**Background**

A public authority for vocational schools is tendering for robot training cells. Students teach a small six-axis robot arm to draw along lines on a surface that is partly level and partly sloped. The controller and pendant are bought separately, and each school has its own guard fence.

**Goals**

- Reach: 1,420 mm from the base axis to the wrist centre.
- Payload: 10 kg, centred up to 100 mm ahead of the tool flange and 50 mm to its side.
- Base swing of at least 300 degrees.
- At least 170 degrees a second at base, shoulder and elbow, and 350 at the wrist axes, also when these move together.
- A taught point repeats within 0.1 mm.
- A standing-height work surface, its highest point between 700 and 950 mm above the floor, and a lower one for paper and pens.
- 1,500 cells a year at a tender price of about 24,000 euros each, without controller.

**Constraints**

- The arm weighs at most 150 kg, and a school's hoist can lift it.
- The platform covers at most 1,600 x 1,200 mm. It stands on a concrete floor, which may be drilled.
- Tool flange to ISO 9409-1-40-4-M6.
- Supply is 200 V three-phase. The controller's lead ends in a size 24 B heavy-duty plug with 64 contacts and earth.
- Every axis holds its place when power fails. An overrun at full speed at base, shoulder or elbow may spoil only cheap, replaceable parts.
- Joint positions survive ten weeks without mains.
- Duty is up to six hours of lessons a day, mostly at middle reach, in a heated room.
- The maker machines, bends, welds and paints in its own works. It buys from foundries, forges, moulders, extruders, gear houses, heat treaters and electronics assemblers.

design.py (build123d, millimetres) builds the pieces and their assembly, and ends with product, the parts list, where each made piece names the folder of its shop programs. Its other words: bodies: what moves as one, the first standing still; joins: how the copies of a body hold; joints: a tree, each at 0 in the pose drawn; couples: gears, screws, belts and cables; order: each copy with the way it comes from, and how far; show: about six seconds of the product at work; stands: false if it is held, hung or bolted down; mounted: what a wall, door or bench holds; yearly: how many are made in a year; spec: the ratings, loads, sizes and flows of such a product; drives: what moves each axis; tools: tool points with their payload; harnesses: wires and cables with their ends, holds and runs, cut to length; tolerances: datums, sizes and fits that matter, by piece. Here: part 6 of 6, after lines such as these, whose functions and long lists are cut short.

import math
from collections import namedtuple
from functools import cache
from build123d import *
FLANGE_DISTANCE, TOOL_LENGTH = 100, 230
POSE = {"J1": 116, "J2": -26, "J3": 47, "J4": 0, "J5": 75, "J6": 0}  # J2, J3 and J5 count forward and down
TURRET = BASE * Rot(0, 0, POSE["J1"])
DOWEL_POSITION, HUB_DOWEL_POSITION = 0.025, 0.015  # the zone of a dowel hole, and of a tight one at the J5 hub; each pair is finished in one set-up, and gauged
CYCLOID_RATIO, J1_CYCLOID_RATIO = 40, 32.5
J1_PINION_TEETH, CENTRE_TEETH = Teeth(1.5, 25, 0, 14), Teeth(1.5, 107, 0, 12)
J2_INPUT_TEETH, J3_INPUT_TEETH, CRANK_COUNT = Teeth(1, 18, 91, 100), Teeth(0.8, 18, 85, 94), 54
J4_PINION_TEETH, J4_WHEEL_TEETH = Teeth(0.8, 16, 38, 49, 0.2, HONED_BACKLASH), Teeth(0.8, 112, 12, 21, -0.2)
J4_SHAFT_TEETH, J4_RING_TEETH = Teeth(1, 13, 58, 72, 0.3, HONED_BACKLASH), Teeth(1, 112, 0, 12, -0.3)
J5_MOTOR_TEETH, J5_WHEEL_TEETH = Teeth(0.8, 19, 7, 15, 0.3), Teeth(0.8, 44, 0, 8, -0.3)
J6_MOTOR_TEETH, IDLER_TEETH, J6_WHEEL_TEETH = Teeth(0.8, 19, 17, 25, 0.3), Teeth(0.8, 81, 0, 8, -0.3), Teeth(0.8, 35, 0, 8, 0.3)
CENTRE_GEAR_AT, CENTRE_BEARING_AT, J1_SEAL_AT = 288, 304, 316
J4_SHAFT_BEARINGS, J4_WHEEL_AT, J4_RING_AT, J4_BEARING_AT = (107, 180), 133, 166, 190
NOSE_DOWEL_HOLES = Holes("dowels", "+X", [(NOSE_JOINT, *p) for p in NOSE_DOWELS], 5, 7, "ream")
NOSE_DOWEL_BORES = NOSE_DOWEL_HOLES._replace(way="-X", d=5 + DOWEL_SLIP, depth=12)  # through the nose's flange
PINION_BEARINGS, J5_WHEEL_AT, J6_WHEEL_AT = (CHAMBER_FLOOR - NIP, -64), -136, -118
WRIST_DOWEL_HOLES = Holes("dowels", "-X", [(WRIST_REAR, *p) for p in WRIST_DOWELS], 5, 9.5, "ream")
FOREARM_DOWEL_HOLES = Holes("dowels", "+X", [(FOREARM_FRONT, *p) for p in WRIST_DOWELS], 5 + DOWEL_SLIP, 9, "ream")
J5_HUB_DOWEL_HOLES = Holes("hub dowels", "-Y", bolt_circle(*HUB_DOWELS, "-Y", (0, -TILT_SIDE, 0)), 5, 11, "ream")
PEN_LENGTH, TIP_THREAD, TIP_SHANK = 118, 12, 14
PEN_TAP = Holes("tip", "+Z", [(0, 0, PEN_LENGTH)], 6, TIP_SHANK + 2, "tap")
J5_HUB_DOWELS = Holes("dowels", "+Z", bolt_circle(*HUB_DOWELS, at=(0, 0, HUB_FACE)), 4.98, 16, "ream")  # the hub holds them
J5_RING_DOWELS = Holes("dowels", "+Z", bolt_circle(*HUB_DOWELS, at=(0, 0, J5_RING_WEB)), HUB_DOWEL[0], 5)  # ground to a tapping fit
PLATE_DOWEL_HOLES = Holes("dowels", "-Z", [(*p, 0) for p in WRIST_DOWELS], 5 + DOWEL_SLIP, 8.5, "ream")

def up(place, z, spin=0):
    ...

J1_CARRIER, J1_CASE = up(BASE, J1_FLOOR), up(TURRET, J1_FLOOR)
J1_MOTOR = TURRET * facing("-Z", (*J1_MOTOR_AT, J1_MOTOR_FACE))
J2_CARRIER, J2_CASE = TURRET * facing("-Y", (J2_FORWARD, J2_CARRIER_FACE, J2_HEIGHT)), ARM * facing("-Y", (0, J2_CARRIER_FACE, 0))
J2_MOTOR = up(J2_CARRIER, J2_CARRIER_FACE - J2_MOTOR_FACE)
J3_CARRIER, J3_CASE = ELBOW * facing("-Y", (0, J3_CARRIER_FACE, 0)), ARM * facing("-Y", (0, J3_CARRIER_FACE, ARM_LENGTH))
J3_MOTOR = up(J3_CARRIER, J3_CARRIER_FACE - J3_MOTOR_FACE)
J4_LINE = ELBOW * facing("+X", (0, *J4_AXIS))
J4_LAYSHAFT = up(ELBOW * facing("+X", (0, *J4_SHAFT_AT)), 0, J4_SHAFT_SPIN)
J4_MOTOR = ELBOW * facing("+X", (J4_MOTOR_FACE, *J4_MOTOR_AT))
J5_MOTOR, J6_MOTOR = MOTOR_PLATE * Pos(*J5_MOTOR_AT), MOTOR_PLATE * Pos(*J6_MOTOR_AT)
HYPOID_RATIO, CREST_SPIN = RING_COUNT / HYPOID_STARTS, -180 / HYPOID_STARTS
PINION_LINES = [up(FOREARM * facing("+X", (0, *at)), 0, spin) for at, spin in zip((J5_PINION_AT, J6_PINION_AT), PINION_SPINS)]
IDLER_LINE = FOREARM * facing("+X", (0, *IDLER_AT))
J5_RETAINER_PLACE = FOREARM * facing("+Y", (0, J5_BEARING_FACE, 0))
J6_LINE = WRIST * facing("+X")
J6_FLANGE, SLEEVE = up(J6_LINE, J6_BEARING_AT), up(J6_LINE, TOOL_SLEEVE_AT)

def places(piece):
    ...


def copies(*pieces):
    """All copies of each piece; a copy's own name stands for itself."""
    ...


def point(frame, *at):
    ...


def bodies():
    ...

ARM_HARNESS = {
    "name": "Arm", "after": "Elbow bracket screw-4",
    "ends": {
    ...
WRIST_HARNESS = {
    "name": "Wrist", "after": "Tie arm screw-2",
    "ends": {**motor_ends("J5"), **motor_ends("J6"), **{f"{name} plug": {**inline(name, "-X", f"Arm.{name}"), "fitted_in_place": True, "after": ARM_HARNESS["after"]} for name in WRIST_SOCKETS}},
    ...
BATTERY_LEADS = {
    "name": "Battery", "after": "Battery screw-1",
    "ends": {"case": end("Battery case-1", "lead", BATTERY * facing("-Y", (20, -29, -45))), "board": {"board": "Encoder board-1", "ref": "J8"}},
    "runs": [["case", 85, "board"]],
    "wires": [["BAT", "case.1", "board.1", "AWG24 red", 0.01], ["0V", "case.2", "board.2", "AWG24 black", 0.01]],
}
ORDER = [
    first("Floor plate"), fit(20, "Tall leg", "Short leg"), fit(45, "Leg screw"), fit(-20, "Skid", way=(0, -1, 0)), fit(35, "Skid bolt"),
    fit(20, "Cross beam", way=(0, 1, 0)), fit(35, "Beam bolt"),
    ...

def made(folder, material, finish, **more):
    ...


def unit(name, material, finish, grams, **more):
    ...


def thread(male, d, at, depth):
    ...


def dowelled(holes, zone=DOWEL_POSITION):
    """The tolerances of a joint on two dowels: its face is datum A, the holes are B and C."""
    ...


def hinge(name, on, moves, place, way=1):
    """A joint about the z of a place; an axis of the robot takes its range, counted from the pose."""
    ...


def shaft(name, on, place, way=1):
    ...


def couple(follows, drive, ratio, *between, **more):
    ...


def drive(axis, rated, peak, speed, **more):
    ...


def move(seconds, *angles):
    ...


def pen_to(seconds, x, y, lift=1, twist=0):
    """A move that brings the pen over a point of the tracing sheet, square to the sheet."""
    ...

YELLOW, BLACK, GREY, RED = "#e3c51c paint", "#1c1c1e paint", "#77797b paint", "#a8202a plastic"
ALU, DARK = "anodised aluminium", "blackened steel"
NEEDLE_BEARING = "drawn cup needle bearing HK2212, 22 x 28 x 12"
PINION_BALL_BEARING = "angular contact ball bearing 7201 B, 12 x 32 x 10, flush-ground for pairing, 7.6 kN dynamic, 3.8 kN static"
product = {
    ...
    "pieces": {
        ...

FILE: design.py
        "J5 pinion bearing outer ring": unit(PINION_BALL_BEARING, "bearing steel", "ground steel", 20),
        "J5 pinion bearing inner ring": unit(PINION_BALL_BEARING, "bearing steel", "ground steel", 16),
        "J6 pinion bearing outer ring": unit(PINION_BALL_BEARING, "bearing steel", "ground steel", 20),
        "J6 pinion bearing inner ring": unit(PINION_BALL_BEARING, "bearing steel", "ground steel", 16),
        "Inner spacer": made("inner_spacer", "steel C45", DARK),
        "Outer spacer": made("outer_spacer", "steel C45", DARK),
        "Preload nut": {"bought": "ISO4035 M10x0.75"},
        "J5 wheel": made("j5_wheel", "alloy steel 42CrMo4", "steel"),
        "J6 wheel": made("j6_wheel", "alloy steel 42CrMo4", "steel"),
        "Wrist wheel pin": unit("coiled spring pin 3 x 16, heavy duty, ISO 8748", "spring steel", DARK, 0.6),
        "Bearing keeper": made("bearing_keeper", "alloy steel 42CrMo4", DARK),
        "Keeper screw": {"bought": "ISO10642 M4x16", "finish": DARK},
        "J5 bearing outer ring": unit("slim crossed roller bearing 80 x 96 x 8, 11 kN static", "bearing steel", "ground steel", 60),
        "J5 bearing inner ring": unit("slim crossed roller bearing 80 x 96 x 8, 11 kN static", "bearing steel", "ground steel", 50),
        "J5 retainer": made("j5_retainer", "aluminium 6061-T6", YELLOW),
        "J5 retainer screw": {"bought": "ISO10642 M3x10", "finish": DARK},
        "J5 oil seal": unit("rotary shaft seal 84 x 94 x 5, nbr", "rubber", "black rubber", 13),
        "J5 hub": made("j5_hub", "alloy steel 42CrMo4", "steel"),
        "J5 hub dowel": unit("hardened dowel pin 5 m6 x 28, ISO 8734", "steel", "ground steel", 4.3),
        "J5 shim": made("j5_shim", "stainless steel 304", "stainless steel"),
        "J5 hub O-ring": {"bought": "ORING 53x2"},
        "J5 ring gear": made("j5_ring_gear", "case-hardening steel 16MnCr5", "steel"),
        "J5 hub bolt": {"bought": "ISO4762 M5x30", "finish": DARK},
        "Tilting housing": made("tilting_housing", "aluminium A356", YELLOW),
        "Vent screw ring": unit("flat sealing ring DIN 7603 5 x 9 x 1, copper", "copper", "copper", 0.4),
        "Vent screw": {"bought": "ISO7380 M5x8", "finish": DARK},
        "Cross shaft": made("cross_shaft", "case-hardening steel 16MnCr5", "steel"),
        "Mitre bearing outer ring": unit("angular contact ball bearing 7001, 12 x 28 x 8, flush-ground", "bearing steel", "ground steel", 12),
        "Mitre bearing inner ring": unit("angular contact ball bearing 7001, 12 x 28 x 8, flush-ground", "bearing steel", "ground steel", 10),
        "Cross spacer": made("cross_spacer", "steel C45", DARK),
        "Cross shaft bearing outer ring": unit("angular contact ball bearing 7901, 12 x 24 x 6, flush-ground", "bearing steel", "ground steel", 6),
        "Cross shaft bearing inner ring": unit("angular contact ball bearing 7901, 12 x 24 x 6, flush-ground", "bearing steel", "ground steel", 5),
        "Needle bearing cup": unit(NEEDLE_BEARING, "case-hardened sheet steel", "bright steel", 8.3),
        "Needle bearing cage": unit(NEEDLE_BEARING, "bearing steel 100Cr6 needles in a steel cage", "bright steel", 6.8),
        "J6 shim": unit("shim ring 12 x 18 x 0.5, from a set graded in steps of 0.01", "steel", "steel", 0.5),
        "Cross key": unit("parallel key 4 x 4 x 20, DIN 6885 A", "steel", "steel", 2.4),
        "J6 ring gear": made("j6_ring_gear", "case-hardening steel 16MnCr5", "steel"),
        "Cross shaft washer": unit("large washer 4.3 x 16 x 1.5", "steel", "zinc steel", 2),
        "Cross shaft screw": {"bought": "ISO4762 M4x10", "finish": DARK},
        "Cover O-ring": {"bought": "ORING 91x2"},
        "Side cover": made("side_cover", "aluminium 5052-H32", YELLOW),
        "Cover screw": {"bought": "ISO4762 M5x14", "finish": DARK},
        "Cover bolt": {"bought": "ISO4762 M6x14", "finish": DARK},
        "Wrist oil plug ring": unit("flat sealing ring DIN 7603 6 x 10 x 1, copper", "copper", "copper", 0.4),
        "Wrist oil plug": {"bought": "ISO4762 M6x8", "finish": DARK},
        "Wrist lid": made("wrist_lid", "aluminium 6061-T6", YELLOW),
        "Lid O-ring": {"bought": "ORING 53x2"},
        "Lid screw": {"bought": "ISO4762 M3x10", "finish": DARK},
        "J6 mitre gear": made("j6_mitre_gear", "case-hardening steel 16MnCr5", "steel"),
        "J6 bearing outer ring": unit("slim crossed roller bearing 50 x 66 x 8, 7 kN static", "bearing steel", "ground steel", 45),
        "J6 bearing inner ring": unit("slim crossed roller bearing 50 x 66 x 8, 7 kN static", "bearing steel", "ground steel", 35),
        "J6 retainer": made("j6_retainer", "aluminium 6061-T6", BLACK),
        "J6 retainer screw": {"bought": "ISO4762 M3x12", "finish": DARK},
        "J6 oil seal": unit("rotary shaft seal 50 x 62 x 7, nbr", "rubber", "black rubber", 14),
        "J6 pipe seal": unit("rotary shaft seal 25 x 35 x 6, nbr", "rubber", "black rubber", 5),
        "Flange": made("flange", "alloy steel 42CrMo4", DARK),
        "Flange screw": {"bought": "ISO4762 M4x25", "finish": DARK},
        "Flange dowel": {"bought": "ISO2338 6x28"},
        "J6 pipe": made("j6_pipe", "steel C45", DARK),
        "Wear ring": made("wear_ring", "PTFE", "white plastic"),
        "Tool adapter": made("tool_adapter", "aluminium 6061-T6", ALU),
        "Tool dowel": {"bought": "ISO2338 6x12"},
        "Tool bolt": {"bought": "ISO4762 M6x16"},
        "Tool sleeve": made("tool_sleeve", "aluminium 6061-T6", ALU),
        "Tool set screw": {"bought": "ISO4026 M6x12"},
        "Tool plate": made("tool_plate", "aluminium 6061-T6", ALU),
        "Tool plate screw": {"bought": "ISO4762 M5x16"},
        "Pen": made("pen", "acetal (POM)", "#141a46 plastic", threads=[thread(False, 6, *PEN_TAP.points, PEN_TAP.depth)]),
        "Pen tip": made("pen_tip", "brass C360", "brass", threads=[thread(True, 6, (0, 0, TIP_THREAD), TIP_THREAD)]),
    },
    "bodies": bodies(),
    "joins": [
        ["Riser tube-1", "Riser foot-1", "weld"], ["Riser tube-1", "Riser top-1", "weld"],  # MIG fillets
        ["Tracing sheet-1", "High top-1", "rests"], ["Pen tray-1", "Low top-1", "rests"], ["Paper-1", "Low top-1", "rests"],
        *[[*copies(a, b), "press"] for a, b in (
            ("J1 oil seal", "J1 reducer case"), ("J2 oil seal", "J2 reducer case"), ("J3 oil seal", "J3 reducer case"), ("J4 oil seal", "J4 retainer"), ("J5 oil seal", "J5 retainer"), ("J6 oil seal", "J6 retainer"),
            ("J1 pipe seal", "Turret"), ("J4 pipe seal", "Elbow housing"), ("J6 pipe seal", "Tilting housing"), ("J4 cable pipe", "J4 ring gear"), ("J6 pipe", "Flange"), ("Needle bearing cup", "J5 hub"),
            ("J4 wheel", "J4 compound shaft"), ("Wrist wheel pin-1", "J5 wheel"), ("Wrist wheel pin-2", "J6 wheel"), ("Flange dowel", "Flange"), ("Tool dowel", "Tool adapter"), ("J1 stop dog", "Turret"),
            ("Wrist dowel-1", "Wrist gearbox"), ("Wrist dowel-2", "Wrist gearbox"), ("Idler bearing outer ring-1", "Idler"), ("Idler bearing outer ring-2", "Idler"),
            ("Nose dowel-1", "Elbow housing"), ("Nose dowel-2", "Elbow housing"), ("J2 buffer-1", "J2 stop post-1"), ("J2 buffer-2", "J2 stop post-2"), ("J3 buffer", "J3 stop post"),
            ("J2 stop post-1", "Turret"), ("J2 stop post-2", "Turret"), ("J3 stop post", "Elbow housing"), ("J5 hub dowel-1", "J5 hub"), ("J5 hub dowel-2", "J5 hub"), ("J6 ring gear", "Cross shaft"))],
        ["J1 wear ring-1", "J1 cable pipe-1", "snap"], ["J4 wear ring-1", "J4 cable pipe-1", "snap"], ["Wear ring-1", "J6 pipe-1", "snap"],
    ],
    "joints": [
        hinge("J1", "ground", "turret", up(J1_CASE, 34)),
        hinge("J2", "turret", "arm", up(J2_CASE, 34), -1),
        hinge("J3", "arm", "elbow", up(J3_CASE, 34), -1),
        hinge("J4", "elbow", "forearm", up(J4_LINE, J4_BEARING_AT + 6.5)),
        hinge("J5", "forearm", "wrist", up(J5_RETAINER_PLACE, -4)),
        hinge("J6", "wrist", "flange", up(J6_FLANGE, 4)),
        shaft("J1 centre gear", "turret", up(TURRET, CENTRE_BEARING_AT + 5)), shaft("J1 rotor", "turret", J1_MOTOR, -1),
        *[shaft(f"J2 crank {k + 1}", "turret", up(at, 40), -1) for k, at in enumerate(places("J2 reducer crank"))], shaft("J2 rotor", "turret", J2_MOTOR, -1),
        *[shaft(f"J3 crank {k + 1}", "elbow", up(at, 40), -1) for k, at in enumerate(places("J3 reducer crank"))], shaft("J3 rotor", "elbow", J3_MOTOR, -1),
        shaft("J4 shaft", "elbow", up(J4_LAYSHAFT, J4_WHEEL_AT)), shaft("J4 rotor", "elbow", J4_MOTOR),
        shaft("J5 pinion", "forearm", up(PINION_LINES[0], -80)), shaft("J5 rotor", "forearm", J5_MOTOR),
        shaft("J6 cross shaft", "wrist", J5_RETAINER_PLACE), shaft("J6 pinion", "forearm", up(PINION_LINES[1], -80)),
        shaft("J6 idler", "forearm", up(IDLER_LINE, J6_WHEEL_AT - 4)), shaft("J6 rotor", "forearm", J6_MOTOR),
    ],
    "couples": [
        couple("J1 centre gear", "J1", -J1_CYCLOID_RATIO, "J1 reducer sleeve-1", "J1 reducer carrier-1", unit=True),
        couple("J1 rotor", "J1 centre gear", -CENTRE_TEETH.count / J1_PINION_TEETH.count, "J1 pinion-1", "Centre gear-1"),
        *[link for axis, sense in (("J2", 1), ("J3", -1)) for link in (
            couple(f"{axis} crank 1", axis, sense * CYCLOID_RATIO, f"{axis} reducer crank-1", f"{axis} reducer case-1", unit=True),
            couple(f"{axis} rotor", f"{axis} crank 1", -CRANK_COUNT / J2_INPUT_TEETH.count, f"{axis} input gear-1", f"{axis} reducer crank-1"),
            *[couple(f"{axis} crank {k}", f"{axis} rotor", -J2_INPUT_TEETH.count / CRANK_COUNT, f"{axis} reducer crank-{k}", f"{axis} input gear-1") for k in (2, 3)])],
        couple("J4 shaft", "J4", -J4_RING_TEETH.count / J4_SHAFT_TEETH.count, "J4 compound shaft-1", "J4 ring gear-1"),
        couple("J4 rotor", "J4 shaft", -J4_WHEEL_TEETH.count / J4_PINION_TEETH.count, "J4 pinion-1", "J4 wheel-1"),
        couple("J5 pinion", "J5", HYPOID_RATIO, "Hypoid pinion-1", "J5 ring gear-1"),
        couple("J5 rotor", "J5 pinion", -J5_WHEEL_TEETH.count / J5_MOTOR_TEETH.count, "J5 motor pinion-1", "J5 wheel-1"),
        couple("J6 cross shaft", "J6", 1, "Cross shaft-1", "J6 mitre gear-1"),
        couple("J6 pinion", "J6 cross shaft", -HYPOID_RATIO, "Hypoid pinion-2", "J6 ring gear-1"),  # a differential: the pinion turns by this ratio with J5 as well
        couple("J6 idler", "J6 pinion", -J6_WHEEL_TEETH.count / IDLER_TEETH.count, "Idler-1", "J6 wheel-1"),
        couple("J6 rotor", "J6 idler", -IDLER_TEETH.count / J6_MOTOR_TEETH.count, "J6 drive shaft-1", "Idler-1"),
    ],
    "drives": [  # the controller limits each motor's current to the peak that its reducer or bearings bear
        drive("J1", 490, 1225, 210), drive("J2", 412, 1029, 190), drive("J3", 230, 612, 210), drive("J4", 45, 80, 400), drive("J5", 22.5, 55, 400), drive("J6", 16, 25, 600, **{"with": "J5"}),
    ],
    "tools": [{"on": "Flange-1", "at": point(J6_LINE, 0, 0, FLANGE_DISTANCE), "payload_kg": 10}],
    "stands": False, "mounted": copies("Cross beam"),  # anchored to the floor
    "harnesses": [ARM_HARNESS, WRIST_HARNESS, BATTERY_LEADS],
    "tolerances": {
        "Elbow housing": dowelled(NOSE_DOWEL_HOLES), "J4 nose": dowelled(NOSE_DOWEL_BORES),
        "Forearm": dowelled(FOREARM_DOWEL_HOLES), "Motor plate": dowelled(PLATE_DOWEL_HOLES), "Wrist gearbox": dowelled(WRIST_DOWEL_HOLES),
        "J5 ring gear": dowelled(J5_RING_DOWELS, HUB_DOWEL_POSITION), "J5 hub": dowelled(J5_HUB_DOWELS, HUB_DOWEL_POSITION), "Tilting housing": dowelled(J5_HUB_DOWEL_HOLES, HUB_DOWEL_POSITION),
    },
    "order": ORDER,
    "show": [
        pen_to(1.2, 270, -110, 120, -180), pen_to(0.4, 270, -110, 1, -180), pen_to(0.3, 160, -110, 1, -120), pen_to(0.3, 125, -110, 3, -90), pen_to(0.3, 0, -110), pen_to(0.3, -125, -110, 3, 90),
        pen_to(0.3, -160, -110, 1, 120), pen_to(0.3, -270, -110, 1, 180), pen_to(0.3, -270, 0, 1, 180), pen_to(0.3, -270, 110, 1, 180), pen_to(0.4, -270, 110, 150, 180), move(1.6, *POSE.values()),
    ],
    "spec": {"volts": 200, "mates": [["Flange-1", "PCD 40"]], "grams": 130000 + 290000},
}
